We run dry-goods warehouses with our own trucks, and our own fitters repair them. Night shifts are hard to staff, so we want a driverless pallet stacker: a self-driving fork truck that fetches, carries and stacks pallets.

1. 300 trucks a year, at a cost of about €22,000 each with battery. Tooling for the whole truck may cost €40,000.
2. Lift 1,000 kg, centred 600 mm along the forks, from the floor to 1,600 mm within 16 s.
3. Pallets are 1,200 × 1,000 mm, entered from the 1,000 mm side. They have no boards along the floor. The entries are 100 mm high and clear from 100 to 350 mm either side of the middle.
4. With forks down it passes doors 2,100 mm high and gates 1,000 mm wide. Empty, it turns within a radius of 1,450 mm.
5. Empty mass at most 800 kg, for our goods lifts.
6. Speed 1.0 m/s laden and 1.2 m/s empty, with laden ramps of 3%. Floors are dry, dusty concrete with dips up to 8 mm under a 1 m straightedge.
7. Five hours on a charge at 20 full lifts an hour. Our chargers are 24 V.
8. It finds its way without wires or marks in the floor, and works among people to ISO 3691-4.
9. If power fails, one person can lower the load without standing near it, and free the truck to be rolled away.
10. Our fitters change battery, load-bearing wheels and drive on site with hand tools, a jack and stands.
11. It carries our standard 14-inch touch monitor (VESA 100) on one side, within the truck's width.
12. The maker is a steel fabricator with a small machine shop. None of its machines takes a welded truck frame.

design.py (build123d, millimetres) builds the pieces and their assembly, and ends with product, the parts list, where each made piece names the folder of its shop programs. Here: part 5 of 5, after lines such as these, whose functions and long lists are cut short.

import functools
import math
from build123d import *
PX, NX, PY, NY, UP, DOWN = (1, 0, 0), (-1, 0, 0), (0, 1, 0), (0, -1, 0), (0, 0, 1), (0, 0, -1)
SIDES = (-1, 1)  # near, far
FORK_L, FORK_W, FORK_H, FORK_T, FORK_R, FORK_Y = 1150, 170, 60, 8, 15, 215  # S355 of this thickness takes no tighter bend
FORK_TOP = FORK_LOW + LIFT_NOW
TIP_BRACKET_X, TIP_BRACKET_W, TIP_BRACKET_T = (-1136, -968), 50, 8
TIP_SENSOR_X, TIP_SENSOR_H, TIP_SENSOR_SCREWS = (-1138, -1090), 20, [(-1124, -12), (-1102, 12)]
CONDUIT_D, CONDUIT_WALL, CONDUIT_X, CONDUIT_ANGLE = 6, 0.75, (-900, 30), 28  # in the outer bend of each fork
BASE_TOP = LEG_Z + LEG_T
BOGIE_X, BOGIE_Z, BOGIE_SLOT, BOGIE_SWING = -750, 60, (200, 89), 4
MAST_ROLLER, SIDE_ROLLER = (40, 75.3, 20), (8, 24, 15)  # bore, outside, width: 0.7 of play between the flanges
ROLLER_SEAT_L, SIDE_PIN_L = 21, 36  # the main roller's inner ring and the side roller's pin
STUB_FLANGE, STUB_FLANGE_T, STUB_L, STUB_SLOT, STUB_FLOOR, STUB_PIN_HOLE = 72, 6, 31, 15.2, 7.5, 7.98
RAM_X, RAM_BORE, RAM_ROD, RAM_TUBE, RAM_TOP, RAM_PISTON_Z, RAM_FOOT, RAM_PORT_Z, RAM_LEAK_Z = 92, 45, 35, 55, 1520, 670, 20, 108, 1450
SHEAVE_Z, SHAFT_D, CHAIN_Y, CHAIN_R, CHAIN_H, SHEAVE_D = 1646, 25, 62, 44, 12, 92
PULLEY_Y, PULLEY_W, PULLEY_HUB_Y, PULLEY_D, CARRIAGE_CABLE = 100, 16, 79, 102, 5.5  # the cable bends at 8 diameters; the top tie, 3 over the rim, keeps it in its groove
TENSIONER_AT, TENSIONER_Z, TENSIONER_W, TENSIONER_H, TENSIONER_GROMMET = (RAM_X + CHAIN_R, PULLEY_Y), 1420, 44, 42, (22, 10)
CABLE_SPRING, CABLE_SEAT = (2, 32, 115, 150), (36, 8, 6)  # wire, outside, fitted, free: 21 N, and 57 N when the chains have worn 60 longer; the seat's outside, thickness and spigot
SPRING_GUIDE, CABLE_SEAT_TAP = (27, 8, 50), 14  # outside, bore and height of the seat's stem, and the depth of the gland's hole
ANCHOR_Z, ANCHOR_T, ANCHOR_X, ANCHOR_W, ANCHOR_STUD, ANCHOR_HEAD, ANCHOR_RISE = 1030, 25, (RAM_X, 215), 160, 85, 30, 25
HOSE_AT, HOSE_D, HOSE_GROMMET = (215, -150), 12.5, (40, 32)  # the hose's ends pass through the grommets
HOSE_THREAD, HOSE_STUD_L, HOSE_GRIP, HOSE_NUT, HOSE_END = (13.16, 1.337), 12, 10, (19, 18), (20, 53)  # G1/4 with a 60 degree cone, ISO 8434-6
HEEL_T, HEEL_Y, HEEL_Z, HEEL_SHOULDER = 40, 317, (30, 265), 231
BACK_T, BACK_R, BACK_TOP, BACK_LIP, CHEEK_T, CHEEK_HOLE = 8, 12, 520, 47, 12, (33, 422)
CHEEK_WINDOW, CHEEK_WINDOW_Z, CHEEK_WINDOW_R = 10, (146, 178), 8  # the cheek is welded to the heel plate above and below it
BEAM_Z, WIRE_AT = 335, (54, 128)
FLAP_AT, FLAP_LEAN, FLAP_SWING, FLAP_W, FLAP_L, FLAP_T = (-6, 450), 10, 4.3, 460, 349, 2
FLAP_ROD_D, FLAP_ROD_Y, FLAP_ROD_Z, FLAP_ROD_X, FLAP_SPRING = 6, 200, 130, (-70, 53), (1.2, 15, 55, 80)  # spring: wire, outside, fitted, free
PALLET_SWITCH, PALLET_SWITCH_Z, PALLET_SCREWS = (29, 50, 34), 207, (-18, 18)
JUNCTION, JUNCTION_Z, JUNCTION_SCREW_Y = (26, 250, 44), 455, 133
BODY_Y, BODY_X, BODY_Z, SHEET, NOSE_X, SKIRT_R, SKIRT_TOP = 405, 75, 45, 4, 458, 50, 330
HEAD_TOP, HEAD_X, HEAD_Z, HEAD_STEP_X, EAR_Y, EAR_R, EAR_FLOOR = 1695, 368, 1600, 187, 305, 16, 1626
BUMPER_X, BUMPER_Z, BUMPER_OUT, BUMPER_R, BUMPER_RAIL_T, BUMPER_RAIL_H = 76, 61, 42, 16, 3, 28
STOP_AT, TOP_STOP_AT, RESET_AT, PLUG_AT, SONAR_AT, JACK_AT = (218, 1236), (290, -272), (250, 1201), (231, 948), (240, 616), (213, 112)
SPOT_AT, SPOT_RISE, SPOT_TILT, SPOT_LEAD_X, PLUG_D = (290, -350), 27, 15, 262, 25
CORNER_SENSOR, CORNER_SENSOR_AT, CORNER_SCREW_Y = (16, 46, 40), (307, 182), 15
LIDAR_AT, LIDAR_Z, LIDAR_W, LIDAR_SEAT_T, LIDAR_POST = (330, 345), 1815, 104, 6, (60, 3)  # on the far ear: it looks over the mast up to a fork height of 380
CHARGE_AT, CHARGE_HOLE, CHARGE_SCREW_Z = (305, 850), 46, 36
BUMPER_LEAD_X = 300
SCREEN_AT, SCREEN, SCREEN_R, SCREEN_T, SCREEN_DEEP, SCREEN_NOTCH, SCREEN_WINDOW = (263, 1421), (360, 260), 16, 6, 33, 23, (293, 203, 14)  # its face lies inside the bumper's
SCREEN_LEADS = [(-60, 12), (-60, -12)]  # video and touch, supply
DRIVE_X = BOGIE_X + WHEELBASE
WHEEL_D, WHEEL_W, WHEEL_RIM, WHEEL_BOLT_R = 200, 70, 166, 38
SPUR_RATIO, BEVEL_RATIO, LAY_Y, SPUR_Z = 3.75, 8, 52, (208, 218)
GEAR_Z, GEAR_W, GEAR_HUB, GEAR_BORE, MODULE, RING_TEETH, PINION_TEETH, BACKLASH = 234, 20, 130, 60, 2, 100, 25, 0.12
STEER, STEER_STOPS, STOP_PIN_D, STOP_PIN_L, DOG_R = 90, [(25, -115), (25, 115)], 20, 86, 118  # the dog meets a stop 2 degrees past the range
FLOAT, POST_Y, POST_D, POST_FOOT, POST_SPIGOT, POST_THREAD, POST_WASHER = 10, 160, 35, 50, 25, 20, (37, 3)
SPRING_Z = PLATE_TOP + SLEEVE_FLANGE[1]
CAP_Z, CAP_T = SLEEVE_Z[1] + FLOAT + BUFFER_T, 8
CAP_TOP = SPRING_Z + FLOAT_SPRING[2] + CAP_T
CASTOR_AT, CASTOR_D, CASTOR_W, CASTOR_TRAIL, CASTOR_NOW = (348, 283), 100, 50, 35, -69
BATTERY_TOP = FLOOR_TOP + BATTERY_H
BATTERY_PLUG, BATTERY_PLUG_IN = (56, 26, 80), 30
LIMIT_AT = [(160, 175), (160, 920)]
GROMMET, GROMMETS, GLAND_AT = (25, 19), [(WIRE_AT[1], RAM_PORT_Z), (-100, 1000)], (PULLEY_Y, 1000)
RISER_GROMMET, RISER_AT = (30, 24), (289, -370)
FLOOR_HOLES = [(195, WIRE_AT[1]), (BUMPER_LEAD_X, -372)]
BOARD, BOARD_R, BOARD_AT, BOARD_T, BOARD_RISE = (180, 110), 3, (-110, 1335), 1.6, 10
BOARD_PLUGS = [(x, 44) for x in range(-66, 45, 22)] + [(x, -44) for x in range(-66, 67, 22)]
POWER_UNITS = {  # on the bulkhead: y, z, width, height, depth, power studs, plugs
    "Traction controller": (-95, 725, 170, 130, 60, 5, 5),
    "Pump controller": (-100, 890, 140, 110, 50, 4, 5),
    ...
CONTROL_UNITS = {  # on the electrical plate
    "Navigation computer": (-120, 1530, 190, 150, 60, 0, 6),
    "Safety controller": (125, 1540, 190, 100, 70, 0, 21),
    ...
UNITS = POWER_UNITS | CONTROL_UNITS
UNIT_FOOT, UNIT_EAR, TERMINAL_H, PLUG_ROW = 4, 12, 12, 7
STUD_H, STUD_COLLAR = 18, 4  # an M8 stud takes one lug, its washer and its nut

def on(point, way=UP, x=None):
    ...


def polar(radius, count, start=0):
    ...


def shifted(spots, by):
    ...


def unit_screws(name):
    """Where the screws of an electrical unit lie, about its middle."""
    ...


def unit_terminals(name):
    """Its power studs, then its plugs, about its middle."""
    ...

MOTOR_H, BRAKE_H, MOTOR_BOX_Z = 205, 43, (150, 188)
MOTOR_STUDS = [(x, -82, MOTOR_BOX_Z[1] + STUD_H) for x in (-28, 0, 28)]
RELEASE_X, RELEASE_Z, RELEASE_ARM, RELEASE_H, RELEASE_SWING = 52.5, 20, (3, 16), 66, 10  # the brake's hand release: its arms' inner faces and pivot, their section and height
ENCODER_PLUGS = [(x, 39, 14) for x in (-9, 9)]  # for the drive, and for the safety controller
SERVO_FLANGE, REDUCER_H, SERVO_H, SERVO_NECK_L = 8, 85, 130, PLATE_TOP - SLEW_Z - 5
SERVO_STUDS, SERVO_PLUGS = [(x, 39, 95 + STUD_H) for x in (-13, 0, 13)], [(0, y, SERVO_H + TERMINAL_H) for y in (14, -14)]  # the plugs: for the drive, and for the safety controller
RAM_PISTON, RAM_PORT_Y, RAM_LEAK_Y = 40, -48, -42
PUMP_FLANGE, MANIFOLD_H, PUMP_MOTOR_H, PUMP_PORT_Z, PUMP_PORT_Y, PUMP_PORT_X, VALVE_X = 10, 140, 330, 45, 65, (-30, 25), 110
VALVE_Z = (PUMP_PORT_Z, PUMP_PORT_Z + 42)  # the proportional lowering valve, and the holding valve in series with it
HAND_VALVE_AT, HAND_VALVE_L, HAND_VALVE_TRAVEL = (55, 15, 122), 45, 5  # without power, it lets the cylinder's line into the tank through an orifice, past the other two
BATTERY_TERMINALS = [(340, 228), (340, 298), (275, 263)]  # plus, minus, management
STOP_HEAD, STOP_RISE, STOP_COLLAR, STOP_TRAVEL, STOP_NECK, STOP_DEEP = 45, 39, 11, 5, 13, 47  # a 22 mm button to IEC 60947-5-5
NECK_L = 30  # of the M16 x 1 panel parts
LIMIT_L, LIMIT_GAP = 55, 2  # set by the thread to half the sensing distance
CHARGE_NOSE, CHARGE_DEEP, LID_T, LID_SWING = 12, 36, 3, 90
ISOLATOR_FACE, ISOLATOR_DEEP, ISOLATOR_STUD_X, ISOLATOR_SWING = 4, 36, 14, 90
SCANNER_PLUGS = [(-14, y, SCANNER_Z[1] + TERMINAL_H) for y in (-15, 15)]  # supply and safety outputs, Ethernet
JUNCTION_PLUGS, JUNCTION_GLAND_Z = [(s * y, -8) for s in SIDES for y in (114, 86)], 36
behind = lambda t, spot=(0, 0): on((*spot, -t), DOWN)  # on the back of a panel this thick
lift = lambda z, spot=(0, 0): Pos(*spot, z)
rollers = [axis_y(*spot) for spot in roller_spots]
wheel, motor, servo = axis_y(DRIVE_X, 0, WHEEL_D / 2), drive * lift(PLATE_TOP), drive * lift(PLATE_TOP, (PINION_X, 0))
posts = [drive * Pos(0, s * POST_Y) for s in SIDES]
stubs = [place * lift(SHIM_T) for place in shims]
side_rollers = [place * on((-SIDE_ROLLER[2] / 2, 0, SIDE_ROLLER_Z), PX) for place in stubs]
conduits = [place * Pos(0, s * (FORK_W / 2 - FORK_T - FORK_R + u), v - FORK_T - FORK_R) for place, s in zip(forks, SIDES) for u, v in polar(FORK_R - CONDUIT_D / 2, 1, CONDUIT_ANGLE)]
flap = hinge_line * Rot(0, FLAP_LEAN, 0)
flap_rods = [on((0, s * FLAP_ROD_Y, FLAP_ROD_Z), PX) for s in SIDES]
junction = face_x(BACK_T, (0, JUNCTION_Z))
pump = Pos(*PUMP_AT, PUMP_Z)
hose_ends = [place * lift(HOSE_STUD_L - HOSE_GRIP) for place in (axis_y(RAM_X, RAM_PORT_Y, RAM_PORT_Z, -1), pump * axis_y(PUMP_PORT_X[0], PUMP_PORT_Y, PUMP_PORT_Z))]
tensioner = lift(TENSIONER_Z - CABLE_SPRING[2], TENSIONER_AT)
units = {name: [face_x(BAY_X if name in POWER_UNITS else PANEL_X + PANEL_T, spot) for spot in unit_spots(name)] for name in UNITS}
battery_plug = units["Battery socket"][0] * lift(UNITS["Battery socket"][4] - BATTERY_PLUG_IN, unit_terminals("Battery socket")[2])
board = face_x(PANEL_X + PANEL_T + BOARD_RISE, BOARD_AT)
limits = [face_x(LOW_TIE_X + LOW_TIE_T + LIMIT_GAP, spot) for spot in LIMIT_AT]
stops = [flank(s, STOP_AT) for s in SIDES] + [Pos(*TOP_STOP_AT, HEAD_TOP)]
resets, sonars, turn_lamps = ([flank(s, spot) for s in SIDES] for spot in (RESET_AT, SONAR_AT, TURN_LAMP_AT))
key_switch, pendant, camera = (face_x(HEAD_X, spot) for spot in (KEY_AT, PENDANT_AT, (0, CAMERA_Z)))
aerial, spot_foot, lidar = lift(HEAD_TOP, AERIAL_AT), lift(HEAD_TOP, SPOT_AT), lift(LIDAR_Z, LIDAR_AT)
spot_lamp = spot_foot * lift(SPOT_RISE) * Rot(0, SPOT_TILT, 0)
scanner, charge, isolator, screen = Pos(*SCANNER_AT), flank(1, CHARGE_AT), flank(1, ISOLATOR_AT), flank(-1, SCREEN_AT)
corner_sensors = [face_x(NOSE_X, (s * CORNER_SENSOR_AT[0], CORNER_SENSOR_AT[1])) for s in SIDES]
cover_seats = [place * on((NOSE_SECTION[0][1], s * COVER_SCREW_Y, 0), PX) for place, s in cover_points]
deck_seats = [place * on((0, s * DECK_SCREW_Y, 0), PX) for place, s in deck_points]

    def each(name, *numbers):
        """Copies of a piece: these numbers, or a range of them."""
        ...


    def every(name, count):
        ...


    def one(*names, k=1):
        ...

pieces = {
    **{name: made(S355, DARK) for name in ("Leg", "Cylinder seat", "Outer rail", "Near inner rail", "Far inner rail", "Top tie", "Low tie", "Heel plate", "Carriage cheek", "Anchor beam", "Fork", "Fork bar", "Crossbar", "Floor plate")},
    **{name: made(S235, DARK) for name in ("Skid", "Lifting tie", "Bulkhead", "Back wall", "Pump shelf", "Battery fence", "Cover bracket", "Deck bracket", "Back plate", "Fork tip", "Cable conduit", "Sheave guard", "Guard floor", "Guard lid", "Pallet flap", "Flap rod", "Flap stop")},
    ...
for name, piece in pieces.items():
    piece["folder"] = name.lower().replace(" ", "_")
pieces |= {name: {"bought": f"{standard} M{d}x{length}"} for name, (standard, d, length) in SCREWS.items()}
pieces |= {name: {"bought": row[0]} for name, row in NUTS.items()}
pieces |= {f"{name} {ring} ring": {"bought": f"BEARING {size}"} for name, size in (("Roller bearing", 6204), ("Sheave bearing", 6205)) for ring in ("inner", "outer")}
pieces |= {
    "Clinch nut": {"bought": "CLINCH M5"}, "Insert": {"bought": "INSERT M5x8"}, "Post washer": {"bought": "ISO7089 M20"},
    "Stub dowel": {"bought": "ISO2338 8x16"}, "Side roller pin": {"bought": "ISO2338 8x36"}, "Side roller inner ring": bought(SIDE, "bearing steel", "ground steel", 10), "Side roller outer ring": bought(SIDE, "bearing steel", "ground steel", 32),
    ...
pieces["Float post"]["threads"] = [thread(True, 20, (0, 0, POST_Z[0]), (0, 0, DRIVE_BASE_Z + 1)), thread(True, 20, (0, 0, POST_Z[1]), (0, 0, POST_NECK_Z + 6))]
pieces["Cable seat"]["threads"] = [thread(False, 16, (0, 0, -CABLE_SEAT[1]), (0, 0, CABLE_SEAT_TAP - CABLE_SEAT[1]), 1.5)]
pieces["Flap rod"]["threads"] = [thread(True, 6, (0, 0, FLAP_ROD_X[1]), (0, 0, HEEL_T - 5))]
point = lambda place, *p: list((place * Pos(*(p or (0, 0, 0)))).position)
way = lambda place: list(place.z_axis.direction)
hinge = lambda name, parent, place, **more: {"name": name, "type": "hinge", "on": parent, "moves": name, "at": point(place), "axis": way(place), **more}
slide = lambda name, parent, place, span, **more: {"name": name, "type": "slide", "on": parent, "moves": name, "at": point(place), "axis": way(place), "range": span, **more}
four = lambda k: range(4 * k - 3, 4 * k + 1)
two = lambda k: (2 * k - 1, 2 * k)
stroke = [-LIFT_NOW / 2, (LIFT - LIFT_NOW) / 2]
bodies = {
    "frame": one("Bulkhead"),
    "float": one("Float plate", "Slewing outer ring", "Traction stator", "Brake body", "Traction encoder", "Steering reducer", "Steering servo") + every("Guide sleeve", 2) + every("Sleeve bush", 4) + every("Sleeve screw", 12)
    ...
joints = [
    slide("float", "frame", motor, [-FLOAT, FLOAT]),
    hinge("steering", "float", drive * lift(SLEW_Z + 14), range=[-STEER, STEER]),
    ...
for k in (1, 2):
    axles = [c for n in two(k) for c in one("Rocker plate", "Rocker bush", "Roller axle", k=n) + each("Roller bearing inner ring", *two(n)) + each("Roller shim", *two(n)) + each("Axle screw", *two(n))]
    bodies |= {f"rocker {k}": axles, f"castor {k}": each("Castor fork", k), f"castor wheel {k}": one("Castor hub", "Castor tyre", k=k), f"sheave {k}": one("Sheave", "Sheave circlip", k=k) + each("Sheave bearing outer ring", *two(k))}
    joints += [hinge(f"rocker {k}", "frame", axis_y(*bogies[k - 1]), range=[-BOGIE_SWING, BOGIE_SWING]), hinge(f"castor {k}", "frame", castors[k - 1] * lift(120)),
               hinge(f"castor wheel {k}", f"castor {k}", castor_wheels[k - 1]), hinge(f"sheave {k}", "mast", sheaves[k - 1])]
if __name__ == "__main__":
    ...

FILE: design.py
    for k, place in enumerate(rollers, 1):
        bodies[f"load roller {k}"] = one("Load roller hub", "Load roller tyre", k=k) + each("Roller bearing outer ring", *two(k))
        joints.append(hinge(f"load roller {k}", f"rocker {(k + 1) // 2}", place))
    for k, (place, side_place) in enumerate(zip(stubs, side_rollers), 1):
        bodies |= {f"main roller {k}": each("Main roller outer ring", k), f"side roller {k}": each("Side roller outer ring", k)}
        carrier = "mast" if k <= 4 else "carriage"
        joints += [hinge(f"main roller {k}", carrier, place * lift(STUB_FLANGE_T + ROLLER_SEAT_L / 2)), hinge(f"side roller {k}", carrier, side_place * lift(SIDE_ROLLER[2] / 2))]
    for k, place in enumerate(stops, 1):
        bodies[f"stop button {k}"] = each("Stop head", k)
        joints.append(slide(f"stop button {k}", "frame", place * behind(-STOP_RISE), [0, STOP_TRAVEL], holds_by=one("Stop head", "Stop body", k=k)))

    # Joins. Welds are MIG, and TIG tacks on conduits and flap rods; those of the fork tips are ground flush.
    # Screws, set screws and plain nuts in metal go in with medium threadlocker, which the list leaves out
    def joined(how, first, *others):
        return [[first, other, how] for other in others]

    side_panels, inner_rails = one("Near side panel", "Far side panel"), one("Near inner rail", "Far inner rail")
    joins = joined("weld", "Bulkhead-1", "Cylinder seat-1", "Crossbar-1", "Floor plate-1", "Pump shelf-1") + joined("weld", "Back wall-1", "Crossbar-1", "Head plate-1")
    joins += joined("weld", "Floor plate-1", *every("Skirt strip", 2), *every("Battery fence", 2)) + joined("weld", "Pump shelf-1", side_panels[0]) + joined("weld", "Sheave guard-1", "Guard floor-1", "Guard lid-1")
    joins += joined("weld", "Laser post-1", side_panels[1], "Laser seat-1") + joined("weld", "Back plate-1", "Heel plate-1", "Anchor beam-1") + joined("glue", "Top deck-1", "Near deck cheek-1", "Far deck cheek-1") + joined("glue", "Bumper rail-1", "Bumper-1")
    joins += joined("snap", "Bulkhead-1", *every("Grommet", 2), "Hose grommet-1") + joined("snap", "Floor plate-1", *every("Floor grommet", 2), "Floor hose grommet-1")
    joins += joined("snap", "Pump shelf-1", "Shelf grommet-1") + joined("snap", side_panels[1], "Laser grommet-1") + joined("snap", "Tensioner bracket-1", "Tensioner grommet-1")
    joins += joined("snap", side_panels[0], "Lead grommet-1") + joined("press", "Float plate-1", *every("Steering stop", 2))
    for k, panel, rail, trim_copy in zip((1, 2), side_panels, inner_rails, one("Near trim", "Far trim")):
        thirds = range(3 * k - 2, 3 * k + 1)
        joins += joined("weld", f"Leg-{k}", *each("Skid", *two(k)), "Cylinder seat-1", f"Outer rail-{k}", "Bulkhead-1")
        joins += joined("weld", f"Outer rail-{k}", "Bulkhead-1", "Crossbar-1", "Back wall-1", f"Lifting tie-{k}")
        joins += joined("weld", panel, "Bulkhead-1", "Back wall-1", "Floor plate-1", "Head plate-1", *one("Skirt strip", "Lifting tie", "Ear wall", "Ear cap", k=k), *each("Cover bracket", thirds), *each("Deck bracket", *two(k)))
        joins += joined("weld", rail, "Top tie-1", "Low tie-1")
        joins += joined("weld", f"Carriage cheek-{k}", "Heel plate-1", "Back plate-1", "Anchor beam-1") + joined("weld", "Heel plate-1", f"Flap stop-{k}")
        joins += joined("weld", f"Fork-{k}", "Heel plate-1", f"Fork tip-{k}", f"Cable conduit-{k}", *each("Fork bar", *two(k))) + joined("weld", f"Flap rod-{k}", "Pallet flap-1", f"Rod washer-{k + 2}")
        joins += joined("press", f"Guide sleeve-{k}", *each("Sleeve bush", *two(k))) + joined("press", f"Sheave-{k}", *each("Sheave bearing outer ring", *two(k)))
        joins += joined("glue", f"Float post-{k}", f"Float buffer-{k}") + joined("glue", f"Spring cap-{k}", f"Float buffer-{k + 2}") + joined("snap", panel, f"Hole plug-{k}")
        joins += joined("glue", trim_copy, *each("Trim block", thirds))
        joins += joined("glue", f"Turn lamp base-{k}", f"Turn lamp rim-{k}", *each("Turn lamp lens", *two(k)))  # the lamp is bought as one sealed unit
    for k in range(1, 5):
        joins += joined("press", f"Rocker plate-{k}", f"Rocker bush-{k}") + joined("press", f"Load roller hub-{k}", *each("Roller bearing outer ring", *two(k)))
        joins += joined("press", f"Deck bracket-{k}", f"Clinch nut-{k + 6}")
    for k in range(1, 7):
        joins += joined("press", f"Cover bracket-{k}", f"Clinch nut-{k}") + joined("press", f"Trim block-{k}", f"Insert-{k}")  # the nut is clinched, the knurled insert melted in
    for k in range(1, 9):
        joins += joined("press", f"Roller stub-{k}", f"Side roller pin-{k}", *each("Stub dowel", *two(k)))

    # Order of assembly
    def put(names, source=None, travel=60, **more):
        return {"put": names, **({"from": list(source), "travel": travel} if source else {}), **more}

    def from_nose(names, *moves):
        """In through the open nose, then by these moves, counted from the place outward."""
        return {"put": names, "path": [*map(list, moves), [350, 0, 0]]}

    def group(name, *steps):
        return {"group": name, "steps": [s for step in steps for s in (step if isinstance(step, list) else [step])]}

    def by_side(name, first=1, count=1, travel=60, inward=False):
        """Near copies from the near side, then far ones from the far side; or each from the inside."""
        return [put(each(name, range(first + n * count, first + (n + 1) * count)), (0, -s if inward else s, 0), travel) for n, s in enumerate(SIDES)]

    def from_behind(name, places, first=1):
        """On the back of parts that sit in a side panel or the roof."""
        return [from_nose(each(name, k), [-120 * v for v in way(place)]) if place.position.Z == HEAD_TOP else put(each(name, k), [-v for v in way(place)], 30) for k, place in enumerate(places, first)]

    def fit_rollers(numbers):
        steps = []
        for k in numbers:
            out = way(stubs[k - 1])
            steps += [put(each("Stub shim", k), out, 10), put(each("Roller stub", k), out, 20), put(each("Stub dowel", *two(k)), out, 45), put(each("Stub screw", four(k)), out, 45),
                      put(one("Side roller inner ring", "Side roller outer ring", k=k), out, 30), put(each("Side roller pin", k), PX, 45),
                      put(one("Main roller inner ring", "Main roller outer ring", k=k), out, 35), put(each("Stub circlip", k), out, 15)]
        return steps

    def fit_anchors(*numbers):
        return [step for k in numbers for step in (put([f"@anchor {k}"], UP, 50), put(each("Anchor nut", 2 * k), DOWN, 25))]

    def bearing(name, k, source):
        return put(one(f"{name} inner ring", f"{name} outer ring", k=k), source, 40)

    order = [put(one("Cylinder seat")), *by_side("Leg"), put(every("Skid", 4), DOWN), put(every("Outer rail", 2), UP), put(one("Bulkhead"), PX), put(one("Crossbar"), UP), put(one("Back wall"), PX),
             put(one("Floor plate"), PX), put(one("Pump shelf"), PX), put(every("Battery fence", 2), UP), *by_side("Lifting tie")]
    for k, (panel, s) in enumerate(zip(side_panels, SIDES), 1):
        inward, thirds = (0, -s, 0), range(3 * k - 2, 3 * k + 1)
        order += [group(f"cover bracket {n}", put(each("Cover bracket", n)), put(each("Clinch nut", n), [-v for v in way(cover_seats[n - 1])], 10)) for n in thirds]
        order += [group(f"deck bracket {n}", put(each("Deck bracket", n)), put(each("Clinch nut", n + 6), [-v for v in way(deck_seats[n - 1])], 10)) for n in two(k)]
        order += [group(f"side {k}", put([panel]), [put([f"@cover bracket {n}"], inward) for n in thirds], [put([f"@deck bracket {n}"], inward) for n in two(k)], put(each("Ear cap", k), inward, 100), put(each("Ear wall", k), inward)),
                  put([f"@side {k}"], (0, s, 0), 150)]
    order += [put(one("Head plate"), UP, 120), put(one("Laser post"), UP), put(one("Laser seat"), UP), put(every("Skirt strip", 2), UP, 290),
              put(every("Grommet", 2) + one("Hose grommet", "Cable gland"), PX, 20), put(every("Floor grommet", 2) + one("Floor hose grommet", "Shelf grommet"), UP, 25)]

    for k in range(1, 5):
        a, b = two(k)
        order.append(group(f"load roller {k}", put(one("Load roller hub", "Load roller tyre", k=k)), bearing("Roller bearing", a, NY), bearing("Roller bearing", b, PY), put(each("Roller axle", k), NY, 90),
                           put(each("Roller shim", a), NY, 20), put(each("Roller shim", b), PY, 20)))
    for k in (1, 2):
        a, b = two(k)
        order += [group(f"rocker {n}", put(each("Rocker plate", n)), put(each("Rocker bush", n), inside, 15)) for n, inside in ((a, PY), (b, NY))]
        order += [group(f"bogie {k}", put([f"@rocker {a}"]), put([f"@load roller {a}"], PY, 20), put([f"@load roller {b}"], PY, 20), put([f"@rocker {b}"], PY, 20), by_side("Axle screw", 4 * k - 3, 2, 20)), put([f"@bogie {k}"], DOWN, 90),
                  put(each("Rocker pin", k), (0, 2 * k - 3, 0), 150), put(each("Pin circlip", a), NY, 15), put(each("Pin circlip", b), PY, 15),
                  put(one("Castor plate", "Castor fork", "Castor hub", "Castor tyre", k=k), DOWN, 140)]
    order += [put(each("Castor screw", 1, 2, 5, 6), DOWN, 140), {"put": each("Castor screw", 3, 4, 7, 8), "path": [[0, 0, -24], [35, 0, 0], [0, 0, -120]]},
              put(every("Limit switch", 2), PX, 20), put(every("Limit switch nut", 2), PX, 60)]

    order += [
        *[group(f"sleeve {k}", put(each("Guide sleeve", k)), put(each("Sleeve bush", 2 * k - 1), DOWN, 35), put(each("Sleeve bush", 2 * k), UP, 35)) for k in (1, 2)],
        group("float", put(one("Float plate")), put(["@sleeve 1"], UP, 110), put(["@sleeve 2"], UP, 110), put(every("Sleeve screw", 12), DOWN, 80),
              put(every("Steering stop", 2), UP, 95), put(one("Slewing outer ring", "Slewing inner ring"), DOWN, 90),
              put(every("Slewing screw", 8), UP, 45), put(one("Steering reducer", "Steering shaft", "Steering servo"), UP, 80), put(every("Servo screw", 4), UP, 230), put(one("Pinion key"), NX, 8),
              put(one("Steering pinion"), DOWN, 30), put(one("Pinion washer"), DOWN, 10), put(one("Pinion screw"), DOWN, 20)),
        group("traction motor", put(one("Traction stator", "Traction rotor", "Brake body", "Brake disc", "Brake lever", "Traction encoder")), put(one("Motor key"), PX, 10)),
        group("drive unit", put(one("Gearbox housing", "Gearbox input", "Gearbox lay shaft", "Gearbox output")), put(one("Drive wheel centre", "Drive tyre"), NY, 120), put(every("Wheel screw", 5), NY, 60), put(one("Steering ring"), UP, 70),
              put(["@float"], UP, 100), put(every("Ring screw", 8), UP, 90), put(["@traction motor"], UP, 50), put(every("Motor screw", 4), UP, 40)),
        *[group(f"cap {k}", put(each("Spring cap", k)), put(each("Float buffer", k + 2), DOWN, 10)) for k in (1, 2)],
        group("sprung drive", put(one("Drive base")), put(every("Float post", 2), UP, 50), put(every("Post washer", 2), DOWN, 35), put(every("Post nut", 2), DOWN, 35), put(each("Float buffer", 1, 2), UP, 365),
              put(["@drive unit"], UP, 550), put(every("Float spring", 2), UP, 235), put(["@cap 1"], UP, 95), put(["@cap 2"], UP, 95), put(every("Preload nut", 2), UP, 60), put(every("Lock nut", 2), UP, 45)),
        put(every("Base shim", 6), UP, 10), from_nose(["@sprung drive"], (0, 0, 30)), put(every("Base screw", 6), DOWN, 45),
        put(one("Height encoder"), UP), put(every("Encoder screw", 2), UP, 20), put(one("Cylinder barrel", "Cylinder rod"), UP, 30), put(each("Hose end", 1), NY, 15),
    ]

    order += [
        *[group(f"anchor {k}", put(each("Chain anchor", k)), put(each("Anchor nut", 2 * k - 1), DOWN, 60)) for k in range(1, 5)],
        group("pallet flap", put(one("Pallet flap")), put(every("Flap rod", 2), PX, 15), put(each("Rod washer", 3, 4), PX, 115), put(every("Flap spring", 2), PX, 115),
              *[put(one("Fixed leaf", "Moving leaf", k=k), PX, 20) for k in (1, 2)], put(every("Flap screw", 4), [-v for v in way(flap * on((0, 0, 0), PX))], 14), put(every("Flap nut", 4), way(flap * on((0, 0, 0), PX)), 10)),
        *[group(f"tip sensor {k}", put(each("Tip bracket", k)), put(each("Tip sensor", k), DOWN, 20), put(each("Tip sensor screw", *two(k)), DOWN, 30)) for k in (1, 2)],
        group("carriage", put(one("Heel plate")), put(one("Back plate"), UP), put(one("Anchor beam"), PX), put(every("Carriage cheek", 2), PX), put(every("Fork", 2), NX), put(every("Cable conduit", 2), DOWN, 70),
              put(every("Fork bar", 4), DOWN), put(every("Fork tip", 2), NX, 20), put(every("Flap stop", 2), NX, 15),
              fit_rollers(range(5, 9)), fit_anchors(3, 4), put(["@tip sensor 1"], DOWN), put(["@tip sensor 2"], DOWN), put(every("Tip screw", 6), UP, 20), put(every("Pallet switch", 2), NX), put(every("Pallet switch screw", 4), NX, 40),
              put(one("Junction box"), PX), put(every("Junction screw", 2), PX, 15), put(one("Wire end"), DOWN, 15),
              put(["@pallet flap"], NX, 70), put(every("Hinge screw", 4), NX, 15), put(every("Rod washer", 2), PX, 20), put(every("Rod nut", 2), PX, 20)),
        *[group(f"sheave {k}", put(each("Sheave", k)), bearing("Sheave bearing", 2 * k - 1, (0, s, 0)), bearing("Sheave bearing", 2 * k, (0, s, 0)), put(each("Sheave circlip", k), (0, s, 0), 15)) for k, s in enumerate(SIDES, 1)],
        group("crosshead", put(one("Crosshead")), put(one("Sheave shaft"), PY, 170), put(each("Set screw", 1), NX, 25), by_side("Sheave spacer", travel=80), put(["@sheave 1"], NY, 80), put(["@sheave 2"], PY, 80),
              by_side("Shaft circlip", travel=45), put(one("Cable pulley"), PY, 45), put(each("Shaft circlip", 3), PY, 15)),
        group("guard", put(one("Sheave guard")), put(one("Guard floor"), DOWN, 10), put(one("Guard lid"), UP, 10)),
        group("inner mast", put(inner_rails[:1]), put(one("Low tie"), PY), put(inner_rails[1:], PY), put(one("Top tie"), UP), fit_rollers(range(1, 5)),
              put(["@crosshead"], DOWN), put(every("Crosshead screw", 2), UP, 40), put(["@carriage"], DOWN, 560)),
        put(["@inner mast"], UP, 1750), put(each("Set screw", 2), NX, 25), put(["@guard"], NX, 130), put(every("Guard screw", 4), DOWN, 20),
        put(one("Anchor block"), PX, 130), put(every("Anchor screw", 2), UP, 50), put(one("Cylinder clamp"), NX), put(every("Clamp screw", 2), NX, 35),
        group("cable seat", put(one("Cable seat")), put(each("Cable gland", 2), DOWN, 15)),
        put(one("Tensioner bracket"), NX), put(every("Tensioner screw", 2), NX, 15), put(one("Tensioner grommet"), DOWN, 15), put(one("Cable spring"), DOWN, 15), put(["@cable seat"], DOWN, SPRING_GUIDE[2] + 15),
    ]
    order += fit_anchors(1, 2)

    order += [
        group("power pack", put(one("Pump manifold", "Lowering knob", "Pump motor", "Oil tank")), put(each("Pack screw", 1, 3, 5, 7), UP, 20), put(each("Pack screw", 2, 4, 6, 8), DOWN, 20)),
        put(every("Rubber mount", 4), UP, 25), put(every("Mount nut", 4), DOWN, 20), from_nose(["@power pack"], (0, 0, 345)), from_nose(every("Pump screw", 4), (0, 0, 345)), put(each("Hose end", 2), PY, 15),
        *[put(each(name, k) + one("Battery plug") * (name == "Battery socket"), PX) for name in POWER_UNITS if name != "Steering fuse" for k in range(1, len(units[name]) + 1)],
        from_nose(one("Steering fuse"), (60, 0, 0), (0, 0, 80)),
        put(every("Power unit screw", sum(len(unit_screws(n)) * len(units[n]) for n in POWER_UNITS)), PX, 15),
        *[step for k, place in enumerate(stops, 1) for step in (put(one("Stop body", "Stop head", k=k), way(place), 20), *from_behind("Stop nut", [place], k), *from_behind("Stop contacts", [place], k))],
        *by_side("Reset button", travel=35), *by_side("Sonar", travel=35), put(one("Key switch", "Pendant socket"), PX, 35), put(one("Aerial"), UP, 35), *from_behind("Panel nut", resets + sonars), from_nose(each("Panel nut", 5, 6), (-35, 0, 0), (0, 0, -70)), *from_behind("Panel nut", [aerial], 7),
        *by_side("Hole plug", travel=15),
        put(one("Charge socket", "Charge lid"), PY, 45), put(every("Charge socket screw", 2), PY, 25), put(one("Isolator body", "Isolator handle"), PY, 60), put(every("Isolator screw", 4), PY, 35),
        *[put(one("Turn lamp base", "Turn lamp rim", k=k) + each("Turn lamp lens", *two(k)), (0, s, 0), 15) for k, s in enumerate(SIDES, 1)], *by_side("Lamp screw", count=2, travel=15),
        put(one("Lead grommet"), UP, 12), put(one("Spot bracket", "Spot lamp"), UP, 25), from_nose(one("Spot lamp nut"), (0, 0, -100)),
        from_nose(one("Laser grommet"), (0, 0, -105)), put(one("Navigation laser"), UP, 20), put(every("Lidar screw", 4), UP, 15),
        put(one("Camera"), PX, 20), from_nose(every("Camera screw", 2), (-20, 0, 0), (0, 0, -50)),
        group("obstacle laser", put(one("Scanner bracket")), put(one("Obstacle laser"), PX, 30), put(every("Scanner screw", 2), NX, 15)), put(["@obstacle laser"], PX, 100), put(every("Scanner foot screw", 2), UP, 20),
        group("screen", put(one("Screen plate")), put(one("Touch screen"), NY, 20), put(every("Monitor screw", 4), PY, 15), put(one("Screen housing"), NY, 50), put(every("Housing screw", 4), NY, 45)),
        put(["@screen"], NY, 20), put(every("Screen mount screw", 4), PY, 15),
        group("electrical plate", put(one("Electrical plate")), put(one(*CONTROL_UNITS), PX), put(every("Control unit screw", sum(len(unit_screws(n)) for n in CONTROL_UNITS)), PX, 15),
              put(every("Board standoff", 5), PX, 10), put(one("IO board"), PX, 20), put(every("Board screw", 5), PX, 10)),
        from_nose(every("Plate standoff", 6), (70, 0, 0), (0, 0, -50)), from_nose(["@electrical plate"], (50, 0, 0), (0, 0, -50)), from_nose(every("Plate screw", 6), (100, 0, 0), (0, 0, -50)),
    ]
    for k, (trim_copy, s) in enumerate(zip(one("Near trim", "Far trim"), SIDES), 1):
        thirds = range(3 * k - 2, 3 * k + 1)
        order += [group(f"trim {k}", put([trim_copy]), put(each("Trim block", thirds), (0, -s, 0), 45), put(each("Insert", thirds), (0, -s, 0), 12)), put([f"@trim {k}"], PX, 200), from_nose(each("Trim screw", thirds), (0, -s * 48, 0))]
    order += [
        put(one("Battery"), PX, 320), put(every("Battery foot screw", 2), UP, 25), put(one("Battery clamp"), UP, 20), from_nose(every("Battery screw", 2), (0, 0, 40)), put(every("Battery clamp screw", 2), PX, 15),
        group("skirt", put(one("Skirt")), put(every("Corner sensor", 2), PX, 20), put(every("Corner sensor screw", 4), NX, 15)), put(["@skirt"], PX, 60), put(every("Skirt screw", 6), PX, 15),
        group("deck", put(one("Top deck")), put(one("Near deck cheek"), NY, 20), put(one("Far deck cheek"), PY, 20)), put(["@deck"], PX, 220), put(every("Deck screw", 4), way(deck_seats[0]), 15),
        put(one("Nose cover"), PX), *[put(each("Cover screw", k), way(place), 15) for k, place in enumerate(cover_seats, 1)],
        group("bumper", put(one("Bumper rail")), put(one("Bumper"), DOWN, 40)), put(["@bumper"], PX, 420), *by_side("Tab screw", count=2, travel=12), put(each("Tab screw", 5, 6), PX, 12),
    ]

    # Cables
    def run(d, finish, *path):
        """A cable along straight runs, bent at 3.3 diameters; a body's name among the points says what carries those after it."""
        body, stations = "frame", []
        for item in path:
            if isinstance(item, str):
                body = item
            else:
                stations.append((body, Vector(*item)))
        ways = [(b - a).normalized() for (_, a), (_, b) in zip(stations, stations[1:])]
        through = [[stations[0][0], stations[0][1], ways[0]]]
        for (body, corner), before, after in zip(stations[1:-1], ways, ways[1:]):
            reach = max(3.3 * d * math.tan(math.radians(before.get_angle(after)) / 2), 2 * d)
            through += [[body, corner - before * reach, before], [body, corner + after * reach, after]]
        through.append([stations[-1][0], stations[-1][1], ways[-1]])
        return {"d": d, "finish": finish, "through": [[body, [round(v, 1) for v in p], [round(v, 3) for v in w]] for body, p, w in through]}

    def port(name, use=None, copy=0):
        k, (deep, studs) = PORTS[name].index(use) if use else 0, UNITS[name][4:6]
        return point(units[name][copy], *unit_terminals(name)[k], deep + (STUD_H if k < studs else TERMINAL_H))

    def plug(k):
        return point(board, *BOARD_PLUGS[k], BOARD_T)

    def out(terminal, lane):
        """From a terminal that faces the nose, forward to its lane."""
        return [terminal, (lane, *terminal[1:])]

    def hop(d, finish, a, b, lane):
        return run(d, finish, *out(a, lane), *out(b, lane)[::-1])

    def to(d, finish, a, lane, *path):
        return run(d, finish, *out(a, lane), *path)

    def tail(place, z, lead=30):
        """Into the back of a part that sits in a panel."""
        return [point(place, 0, 0, z - lead), point(place, 0, 0, z)]

    def cell(k, rise=70):
        x, y = BATTERY_TERMINALS[k]
        return [(x, y, BATTERY_TOP + rise), (x, y, BATTERY_TOP + TERMINAL_H)]

    def reeve(y):
        """Over a sheave, from the fixed strand to the carriage's."""
        return [["mast", [RAM_X + CHAIN_R * c, y, SHEAVE_Z + CHAIN_R * s], [-s, 0, c]] for c, s in polar(1, 8)[:5]]

    RED, POWER, PHASE, SIGNAL, DATA, SAFE = "red rubber", "black rubber", "orange rubber", "grey plastic", "blue plastic", "yellow plastic"
    TC, PC, SD, SC, NET, NAV = "Traction controller", "Pump controller", "Steering drive", "Safety controller", "Network switch", "Navigation computer"
    MF, SF, FB, DC, BS, PLUS, MINUS = "Main fuse", "Steering fuse", "Fuse block", "DC converter", "Battery socket", "Plus bar", "Minus bar"
    PORTS = {  # what each stud and plug is for
        TC: ("U", "V", "W", "minus", "plus", "CAN in", "key", "safe torque off", "encoder", "CAN out"),
        PC: ("motor plus", "motor minus", "minus", "plus", "lowering valve", "CAN in", "CAN out", "key", "enable"),
        SD: ("plus", "minus", "U", "V", "W", "CAN in", "encoder", "key", "safe torque off", "CAN out"),
        "Contactor": ("left", "right", "coil"), MF: ("15 A", "200 A", "125 A", "feed"), SF: ("out", "feed"), BS: ("plus", "minus"),
        PLUS: ("traction", "pump", "steering", "feed"), MINUS: ("pump", "traction", "controls", "steering", "battery", "charger"),
        FB: ("converter", "safety controller", "key switch", "feed", "pump", "traction", "return", "steering"),
        DC: ("screen", "IO board", "computer", "switch", "feed"),
        NAV: ("screen", "supply", "IO board", "drives", "pendant", "network"),
        NET: ("supply", "computer", "obstacle laser", "camera", "safety controller", "aerial", "navigation laser"),
        SC: ("top stop", "near stop", "near reset", "bumper", "obstacle laser", "pendant", "far stop",
             "holding valve", "pump", "traction", "traction encoder", "brake", "charge pilot", "far reset",
             "supply", "steering encoder", "coil 1", "network", "steering", "coil 2", "height encoder"),
    }
    anchor_top, pump_studs = ANCHOR_T + ANCHOR_RISE + ANCHOR_HEAD, [point(pump, 25, y, PUMP_MOTOR_H + STUD_H) for y in (20, -20)]
    (ram_end, pressure), leak = (point(place, 0, 0, HOSE_END[1]) for place in hose_ends), point(pump, PUMP_PORT_X[1], PUMP_PORT_Y, PUMP_PORT_Z)
    lowering_valve, holding_valve = (pump * on((VALVE_X, 0, z), NX) for z in VALVE_Z)
    drive_encoder, safety_encoder = (point(motor * lift(MOTOR_H + BRAKE_H), *spot) for spot in ENCODER_PLUGS)
    servo_encoder, safety_angle = (point(servo * lift(REDUCER_H), *spot) for spot in SERVO_PLUGS)
    isolator_in, isolator_out = (tail(isolator * Pos(s * ISOLATOR_STUD_X, 0), -ISOLATOR_DEEP - STUD_H, 50) for s in (1, -1))
    scanner_leads = [point(scanner, *spot) for spot in SCANNER_PLUGS]
    above = lambda p, z: (p[0], p[1], z)
    beside = lambda p, y: (p[0], y, p[2])
    grip = TENSIONER_Z - CABLE_SPRING[2] - 65  # under the gland on the spring, where the slack loop begins
    fork_cable = to(CARRIAGE_CABLE, POWER, plug(12), 300, (300, PULLEY_Y, 1100), (300, *GLAND_AT), (*TENSIONER_AT, GLAND_AT[1]), (*TENSIONER_AT, GLAND_AT[1] + 35),
                    (TENSIONER_AT[0], PULLEY_Y + 115, (GLAND_AT[1] + 35 + grip) / 2), (*TENSIONER_AT, grip), (*TENSIONER_AT, TENSIONER_Z + 20))
    fork_cable["through"] += reeve(PULLEY_Y) + [["carriage", point(junction, PULLEY_Y, JUNCTION_GLAND_Z, RAM_X - CHAIN_R - BACK_T), list(DOWN)]]
    riser = lambda n: shifted(polar(7, 4, 180), RISER_AT)[n]  # down the inside of the near side panel

    # Rails and what hangs on them:
    # - The battery's two 35 mm2 leads end in its plug. Plus runs on through the isolator, which is turned and locked from outside and leaves the whole truck dead, to three fuses on one feed: 200 A, 125 A and 15 A.
    #   Minus goes to the minus bar, where every return has a stud of its own. No stud carries more than one lug.
    # - 24 V, 200 A through two contactors in series to the plus bar, and from there on 35 mm2: traction controller (motor 60 A rated, 150 A peak, on 16 mm2) and pump controller (motor 120 A on 25 mm2, for 14 s a lift);
    #   and through its own 40 A fuse, on 10 mm2, the steering drive (servo 21 A rated, 60 A for 2 s, on 6 mm2).
    # - 24 V, 125 A through a third contactor to the 160 A charging socket, on 25 mm2. The charger feeds that coil through the pilot contacts, which make last, so the empty socket is dead.
    #   They also tell the safety controller, which keeps the drives' contactors open and the brake shut while the charger is plugged in.
    # - 24 V, 15 A to the fuse block, whose relay the key switch closes. Each with its blade fuse and its own lead: safety controller, logic and precharge of the three drives, and the DC/DC converter.
    # - Regulated 24 V, 150 W from the converter, apart from the battery's 20 to 29.2 V and its surges: computer, network switch, screen and IO board, 92 W in all.
    # - Safety controller, in: three stop buttons, two reset buttons, bumper, obstacle laser, the pendant's enabling switch, and two-channel encoders for speed and direction, steering angle and fork height.
    #   It switches the laser's fields by these, and allows full speed only nose first with the wheel within 5 degrees of straight, where the flanks keep to floor that the field, 100 wider a side, has covered.
    #   Steered further, forks first, or with the forks above 300 it allows 0.3 m/s (ISO 3691-4), and past 60 degrees 0.25: no flank sweeps unseen floor faster than 0.3 m/s.
    #   Out, two-pole: the coils of the drives' contactors, the brake's coil (1 A), the holding valve (1 A) and safe torque off or enable of each drive. It releases brake and holding valve only while the computer asks for that move.
    # - The load comes down while the safety controller opens the holding valve and the pump controller the proportional valve: 0 to 6 l/min whatever the load, 125 mm/s at the forks.
    # - Without power, from behind the nose cover and clear of the load: the red knob on the manifold lowers it at 40 mm/s, and the red lever frees the brake, each only while it is held.
    # - Computer: isolated CAN to the drives and the battery's management, to the IO board and to the pendant; video and touch to the screen; Ethernet to the switch.
    # - Network switch: safety controller and obstacle laser (height, states and warning fields for the computer), aerial, and the navigation laser and camera, which it powers.
    # - IO board: turn lamps, spot lamp and speaker out; sonars, corner sensors, limit switches and the carriage's four sensors in. The computer starts no turn toward a side whose sonar reports something.
    # No return runs through the frame. Cables on studs are single cores under rubber boots; the others hold all their cores, return included.
    # The harness is laced and tied to the walls every 200; boots and ties are left out
    cables = [
        *[{"d": CHAIN_H, "finish": "blackened steel", "through": [["frame", [RAM_X + CHAIN_R, s * CHAIN_Y, ANCHOR_Z + anchor_top], list(UP)], *reeve(s * CHAIN_Y),
                                                                  ["carriage", [RAM_X - CHAIN_R, s * CHAIN_Y, BEAM_Z + anchor_top], list(DOWN)]]} for s in SIDES],
        {"d": 1, "finish": "steel", "through": [["frame", [*WIRE_AT, BASE_TOP + 64], list(UP)], ["carriage", [*WIRE_AT, BEAM_Z - 12], list(UP)]]},  # draw wire
        run(HOSE_D, POWER, ram_end, beside(ram_end, HOSE_AT[1]), (*HOSE_AT, RAM_PORT_Z), (*HOSE_AT, 380), (pressure[0], -98, 480), beside(pressure, -98), pressure),  # compact pressure hose DN6, 225 bar, that bends to R 40
        run(8, POWER, (RAM_X, RAM_LEAK_Y, RAM_LEAK_Z), (RAM_X, -100, RAM_LEAK_Z), (RAM_X, *GROMMETS[1]), (260, *GROMMETS[1]), (leak[0] + 20, -178, 930), (leak[0], -178, leak[2] + 60), beside(leak, -178), leak),  # leak oil hose

        # Power
        *[to(12, colour, point(battery_plug, u, 0, BATTERY_PLUG[2]), BATTERY_TERMINALS[k][0], *cell(k)) for k, (u, colour) in enumerate(((-13, RED), (13, POWER)))],
        to(12, RED, port(BS, "plus"), isolator_in[0][0], *isolator_in),
        to(12, RED, port(MF, "feed"), 270, (314, 205, 905), *isolator_out),
        hop(12, RED, port(MF, "200 A"), port("Contactor", "left"), 330),
        hop(12, RED, port("Contactor", "right"), port("Contactor", "right", 1), 316),
        hop(12, RED, port("Contactor", "left", 1), port(PLUS, "feed"), 296),
        hop(12, RED, port(PLUS, "traction"), port(TC, "plus"), 286),
        hop(12, RED, port(PLUS, "pump"), port(PC, "plus"), 304),
        hop(7, RED, port(PLUS, "steering"), port(SF, "feed"), 262),
        hop(7, RED, port(SF, "out"), port(SD, "plus"), 250),
        hop(12, POWER, port(BS, "minus"), port(MINUS, "battery"), 362),
        hop(12, POWER, port(MINUS, "traction"), port(TC, "minus"), 324),
        hop(12, POWER, port(MINUS, "pump"), port(PC, "minus"), 276),
        hop(7, POWER, port(MINUS, "steering"), port(SD, "minus"), 346),
        *[to(8, PHASE, port(TC, phase), end[0], "float", above(end, 570), end) for phase, end in zip("UVW", (point(motor, *stud) for stud in MOTOR_STUDS))],
        *[to(10, colour, port(PC, k), 300 + 45 * n, (300 + 45 * n, -190, 955 + 20 * n), above(end, 955 + 20 * n), end) for n, (k, end, colour) in enumerate(zip(("motor plus", "motor minus"), pump_studs, (RED, POWER)))],
        *[to(6, PHASE, port(SD, phase), 280 + 10 * n, (280 + 10 * n, 100 + 10 * n, 570 - 10 * n), "float", above(end, 570 - 10 * n), end)
          for n, (phase, end) in enumerate(zip("UVW", (point(servo * lift(REDUCER_H), *stud) for stud in SERVO_STUDS)))],
        hop(10, RED, port(MF, "125 A"), port("Contactor", "left", 2), 290),
        to(10, RED, port("Contactor", "right", 2), 335, (335, 170, CHARGE_AT[1]), *tail(charge * Pos(-10, 0), -CHARGE_DEEP, 110)),
        to(10, POWER, port(MINUS, "charger"), 312, (312, 150, CHARGE_AT[1]), *tail(charge * Pos(10, 0), -CHARGE_DEEP, 140)),
        to(4, SIGNAL, port("Contactor", "coil", 2), 355, (355, 325, 1010), (350, 330, 880), *tail(charge * Pos(-3, 14), -CHARGE_DEEP, 30)),

        # Key-switched supply
        hop(6, RED, port(MF, "15 A"), port(FB, "feed"), 262),
        hop(6, POWER, port(MINUS, "controls"), port(FB, "return"), 256),
        to(5, RED, port(FB, "key switch"), 300, *tail(key_switch, -NECK_L, 30)),
        hop(5, RED, port(FB, "converter"), port(DC, "feed"), 262),
        hop(5, RED, port(FB, "safety controller"), port(SC, "supply"), 290),
        hop(4, RED, port(FB, "traction"), port(TC, "key"), 272),
        hop(4, RED, port(FB, "pump"), port(PC, "key"), 255),
        hop(4, RED, port(FB, "steering"), port(SD, "key"), 325),
        hop(5, RED, port(DC, "IO board"), plug(0), 270),
        hop(5, RED, port(DC, "computer"), port(NAV, "supply"), 280),
        hop(5, RED, port(DC, "switch"), port(NET, "supply"), 254),
        to(5, RED, port(DC, "screen"), 262, (262, -300, 1340), *tail(screen * Pos(*SCREEN_LEADS[1]), SCREEN_T - 12, 60)),

        # Data
        hop(5, DATA, port(NAV, "network"), port(NET, "computer"), 280),
        hop(5, DATA, port(NAV, "IO board"), plug(1), 285),
        hop(5, DATA, port(NAV, "drives"), port(PC, "CAN in"), 326),
        hop(5, DATA, port(PC, "CAN out"), port(TC, "CAN in"), 262),
        hop(5, DATA, port(TC, "CAN out"), port(SD, "CAN in"), 332),
        to(5, DATA, port(SD, "CAN out"), 275, (275, 185, 865), *cell(2, 60)),
        to(5, DATA, port(NAV, "screen"), 280, (280, -290, 1450), *tail(screen * Pos(*SCREEN_LEADS[0]), SCREEN_T - 12, 60)),
        to(4, DATA, port(NAV, "pendant"), 304, *tail(pendant * Pos(-3.5, 0), -NECK_L, 24)),
        hop(5, DATA, port(NET, "safety controller"), port(SC, "network"), 286),
        to(5, DATA, port(NET, "navigation laser"), 330, (330, 280, 1590), (*LIDAR_AT, 1630), point(lidar, 0, 0, -12)),
        to(5, DATA, port(NET, "camera"), 322, *tail(camera, -12, 34)),
        to(4, POWER, port(NET, "aerial"), 300, (300, 200, 1610), *tail(aerial, -NECK_L, 30)),
        to(5, DATA, port(NET, "obstacle laser"), 335, (335, -250, 1110), (*riser(3), 1060), (*riser(3), 250), (410, -345, 250), above(scanner_leads[1], 250), scanner_leads[1]),
        to(5, SIGNAL, port(TC, "encoder"), 365, (365, 70, 680), "float", (drive_encoder[0], 70, 620), beside(drive_encoder, 70), drive_encoder),
        to(5, SIGNAL, port(SD, "encoder"), 255, (255, 14, 630), "float", above(servo_encoder, 583), servo_encoder),
        to(4, SIGNAL, port(PC, "lowering valve"), 365, (415, -310, 800), *tail(lowering_valve, 0, 40)),

        # Safety
        to(5, SAFE, port(SC, "near stop"), 315, (315, -270, 1280), *tail(stops[0], -STOP_DEEP, 40)),
        to(5, SAFE, port(SC, "far stop"), 298, (298, 280, 1280), *tail(stops[1], -STOP_DEEP, 40)),
        to(5, SAFE, port(SC, "top stop"), 290, *tail(stops[2], -STOP_DEEP, 50)),
        to(4, SAFE, port(SC, "near reset"), 334, (334, -270, 1230), *tail(resets[0], -NECK_L, 45)),
        to(4, SAFE, port(SC, "far reset"), 305, (305, 280, 1230), *tail(resets[1], -NECK_L, 45)),
        to(4, SAFE, port(SC, "pendant"), 300, *tail(pendant * Pos(3.5, 0), -NECK_L, 30)),
        to(4, SAFE, port(SC, "charge pilot"), 320, (320, 315, 1110), (345, 335, 1020), (340, 338, 895), *tail(charge * Pos(3, 14), -CHARGE_DEEP, 30)),
        to(4, SAFE, port(SC, "bumper"), 342, (342, -250, 1140), (*riser(2), 1100), (*riser(2), 220), (*FLOOR_HOLES[1], 190), (*FLOOR_HOLES[1], BUMPER_Z), (BUMPER_LEAD_X, -BODY_Y - BUMPER_RAIL_T, BUMPER_Z)),
        to(6, SAFE, port(SC, "obstacle laser"), 350, (350, -250, 1125), (*riser(1), 1085), (*riser(1), 235), (410, -360, 235), above(scanner_leads[0], 235), scanner_leads[0]),
        to(5, SAFE, port(SC, "traction encoder"), 352, (352, 85, 700), "float", (safety_encoder[0], 70, 620), beside(safety_encoder, 70), safety_encoder),
        to(5, SAFE, port(SC, "steering encoder"), 345, (345, -14, 740), "float", above(safety_angle, 600), safety_angle),
        to(5, SAFE, port(SC, "height encoder"), 338, (338, 170, 640), (*FLOOR_HOLES[0], 500), (*FLOOR_HOLES[0], RAM_PORT_Z), (WIRE_AT[0] + 66, WIRE_AT[1], RAM_PORT_Z)),
        hop(4, SAFE, port(SC, "coil 1"), port("Contactor", "coil"), 340),
        hop(4, SAFE, port(SC, "coil 2"), port("Contactor", "coil", 1), 326),
        hop(4, SAFE, port(SC, "traction"), port(TC, "safe torque off"), 316),
        hop(4, SAFE, port(SC, "steering"), port(SD, "safe torque off"), 332),
        hop(4, SAFE, port(SC, "pump"), port(PC, "enable"), 308),
        to(4, SAFE, port(SC, "brake"), 358, (358, 110, 1100), (400, 95, 640), "float", (DRIVE_X, 95, 580), point(motor, 0, 95, MOTOR_H + 30), point(motor, 0, 62, MOTOR_H + 30)),
        to(4, SAFE, port(SC, "holding valve"), 355, (355, -200, 1100), (400, -310, 800), *tail(holding_valve, 0, 25)),

        # IO board
        to(4, SIGNAL, plug(2), 275, (275, -300, 1590), *tail(turn_lamps[0], 0, 60)),
        to(4, SIGNAL, plug(3), 275, (275, 300, 1440), (260, 330, 1590), *tail(turn_lamps[1], 0, 60)),
        to(4, SIGNAL, plug(4), 268, (268, -320, 1600), (SPOT_LEAD_X, SPOT_AT[1], 1650), (SPOT_LEAD_X, SPOT_AT[1], HEAD_TOP + 10), point(spot_lamp, -27, 0, 10.5)),
        hop(4, SIGNAL, plug(5), port("Speaker"), 275),
        to(4, SIGNAL, plug(6), 248, (248, -290, 1110), (SONAR_AT[0], -345, 1050), *tail(sonars[0], -NECK_L, 30)),
        to(4, SIGNAL, plug(7), 285, (285, 290, 1110), (SONAR_AT[0], 345, 1050), *tail(sonars[1], -NECK_L, 30)),
        to(4, SIGNAL, plug(8), 256, (256, -290, 1120), (*riser(0), 1070), (*riser(0), 182), (390, -330, 182), *tail(corner_sensors[0], 0, 35)),
        to(4, SIGNAL, plug(9), 312, (312, 290, 1120), (255, 345, 1070), (255, 345, 235), (435, 345, 235), (435, CORNER_SENSOR_AT[0], 215), *tail(corner_sensors[1], 0, 23)),
        to(4, SIGNAL, plug(10), 304, (304, 185, 1100), (270, 215, 1040), (270, 195, 860), (262, 188, 250), (240, LIMIT_AT[0][0], 215), (240, *LIMIT_AT[0]), point(limits[0], 0, 0, LIMIT_L)),
        hop(4, SIGNAL, plug(11), point(limits[1], 0, 0, LIMIT_L), 280),
        fork_cable,
    ]
    for k, s in enumerate(SIDES):
        tip_plug, switch_plug = (point(junction, *JUNCTION_PLUGS[2 * k + n], JUNCTION[0] + 10) for n in (0, 1))
        (_, y, z), tip_z, window = point(conduits[k]), FORK_TOP - FORK_T - TIP_BRACKET_T - TIP_SENSOR_H / 2, sum(CHEEK_WINDOW_Z) / 2
        cables += [run(4, SIGNAL, "carriage", *out(switch_plug, 78), (78, s * FLAP_ROD_Y, 380), (78, s * FLAP_ROD_Y, PALLET_SWITCH_Z), (0, s * FLAP_ROD_Y, PALLET_SWITCH_Z)),
                   run(3.5, SIGNAL, "carriage", *out(tip_plug, 68), (68, s * 225, 400), (HEEL_T + 4, s * 225, 300), (HEEL_T + 4, s * 225, window), (HEEL_T + 4, s * 275, window), (HEEL_T + 9, y, 115), (HEEL_T + 9, y, z), (CONDUIT_X[0] - 15, y, z),
                       (-960, s * (FORK_Y + 45), tip_z), (-1040, s * FORK_Y, tip_z), (TIP_SENSOR_X[1], s * FORK_Y, tip_z))]

    def raised(rise):
        over_sheave, on_rail = (round(math.degrees(rise / r)) for r in (CHAIN_R, MAST_ROLLER[1] / 2))
        return {"mast": rise, "sheave 1": over_sheave, "sheave 2": -over_sheave, "cable pulley": -over_sheave} | {f"main roller {k}": on_rail * (1 if k in (1, 4, 5, 8) else -1) for k in range(1, 9)}

    def rolled(angle, swivel, so_far):
        """The drive wheel's angle, with the castors trailing; so_far is all that the drive wheel has turned."""
        return {"traction": angle} | {f"castor {k}": swivel - CASTOR_NOW for k in (1, 2)} | {f"castor wheel {k}": -so_far * WHEEL_D / CASTOR_D for k in (1, 2)}

    product = {
        "name": "Driverless pallet stacker, 1,000 kg",
        "yearly": 300,

        "pieces": pieces,
        "bodies": bodies,
        "joins": joins,
        "joints": joints,
        "stops": [{"joint": "float", "at": -FLOAT, "between": ["Guide sleeve-1", "Float buffer-1"]}, {"joint": "float", "at": FLOAT, "between": ["Guide sleeve-1", "Float buffer-3"]},
                  *[{"joint": "mast", "at": end, "between": ["Cylinder rod-1", "Cylinder barrel-1"]} for end in stroke],
                  {"joint": "flap", "at": 0, "between": ["Rod washer-1", "Heel plate-1"]}, {"joint": "flap", "at": FLAP_SWING, "between": ["Pallet flap-1", "Flap stop-1"]},
                  *[{"joint": moving.lower(), "at": at, "between": one(moving, fixed)} for moving, fixed, end in
                    (("Brake lever", "Brake body", RELEASE_SWING), ("Lowering knob", "Pump manifold", HAND_VALVE_TRAVEL), ("Isolator handle", "Isolator body", ISOLATOR_SWING), ("Charge lid", "Charge socket", LID_SWING)) for at in (0, end)],
                  *[{"joint": f"rocker {k}", "at": s * BOGIE_SWING, "between": [f"Rocker plate-{2 * k}", f"Leg-{k}"]} for k in (1, 2) for s in SIDES]],
        "couples": [
            {"follows": "carriage", "drive": "mast", "ratio": 1, "cable": True},  # two leaf chains over the sheaves double the rod's travel
            {"follows": "steering pinion", "drive": "steering", "ratio": -RING_TEETH / PINION_TEETH, "between": ["Steering pinion-1", "Steering ring-1"]},
            {"follows": "lay shaft", "drive": "traction", "ratio": -BEVEL_RATIO, "between": ["Gearbox lay shaft-1", "Gearbox output-1"], "unit": True},
            {"follows": "traction rotor", "drive": "lay shaft", "ratio": -SPUR_RATIO, "between": ["Gearbox input-1", "Gearbox lay shaft-1"], "unit": True},
        ],
        "springs": [{"copy": f"Float spring-{k}", "from": ["float", point(place, 0, 0, SPRING_Z)], "to": ["frame", point(place, 0, 0, CAP_TOP - CAP_T)]} for k, place in enumerate(posts, 1)]
        + [{"copy": f"Flap spring-{k}", "from": ["flap", point(place, 0, 0, -FLAP_SPRING[2])], "to": ["carriage", point(place)]} for k, place in enumerate(flap_rods, 1)]
        + [{"copy": "Cable spring-1", "from": ["frame", point(tensioner)], "to": ["frame", point(tensioner, 0, 0, CABLE_SPRING[2])]}],
        "drives": [
            {"joint": "traction", "by": ["Traction stator-1", "Traction rotor-1"], "rated": 100, "peak": 250, "speed": 690, "brake": True, "with": "steering"},  # 3.75 N m x 30 x 0.9; 1.0 m/s at 2,870 rpm, and 1.2 m/s empty on a weakened field
            {"joint": "steering", "by": ["Steering reducer-1", "Steering shaft-1"], "rated": 150, "peak": 240, "speed": 90},  # the reducer's 40 and 64 N m x 4 x 0.95
            {"joint": "mast", "by": ["Cylinder barrel-1", "Cylinder rod-1"], "rated": 27000, "peak": 28600, "speed": 55, "brake": True},  # 170 bar, and 180 at the relief valve, on a bore of 45; the rated load takes 155 with friction. The brake is the check and holding valves
        ],
        "tools": [{"on": "Fork-1", "at": [-600, 0, FORK_TOP], "payload_kg": 1000}],
        "rolls": {"along": [1, 0, 0], "wheels": [["traction", "Drive tyre-1"], *[[f"load roller {k}", f"Load roller tyre-{k}"] for k in range(1, 5)]], "driven_by": "traction"},
        "carries": [{"on": every("Fork", 2), "newtons": 9810}],
        "cables": cables,
        "order": order,
        "show": [
            {"move": rolled(-260, 0, 260), "seconds": 1.2}, {"move": {"flap": FLAP_SWING}, "seconds": 0.3}, {"move": raised(stroke[1]), "seconds": 2}, {"move": raised(stroke[1] - 50), "seconds": 0.4},
            {"move": rolled(0, 180, 520) | {"flap": 0}, "seconds": 1}, {"move": raised(0) | {"steering": STEER}, "seconds": 1.5}, {"move": {"steering": 0}, "seconds": 0.6},
        ],
        "spec": {"size": [1650, 895, 1890], "grams": 690000, "volts": 24, "run_hours": 5, "mates": [["Screen plate-1", "VESA 100"]],
                 "loads": [{"in": "Cylinder barrel-1", "bar": 180}, {"on": "Steering stop-1", "newtons": 2100, "way": [1, 0, 0], "at": point(motor, *STEER_STOPS[0], 6 - STOP_PIN_L)}]},
    }
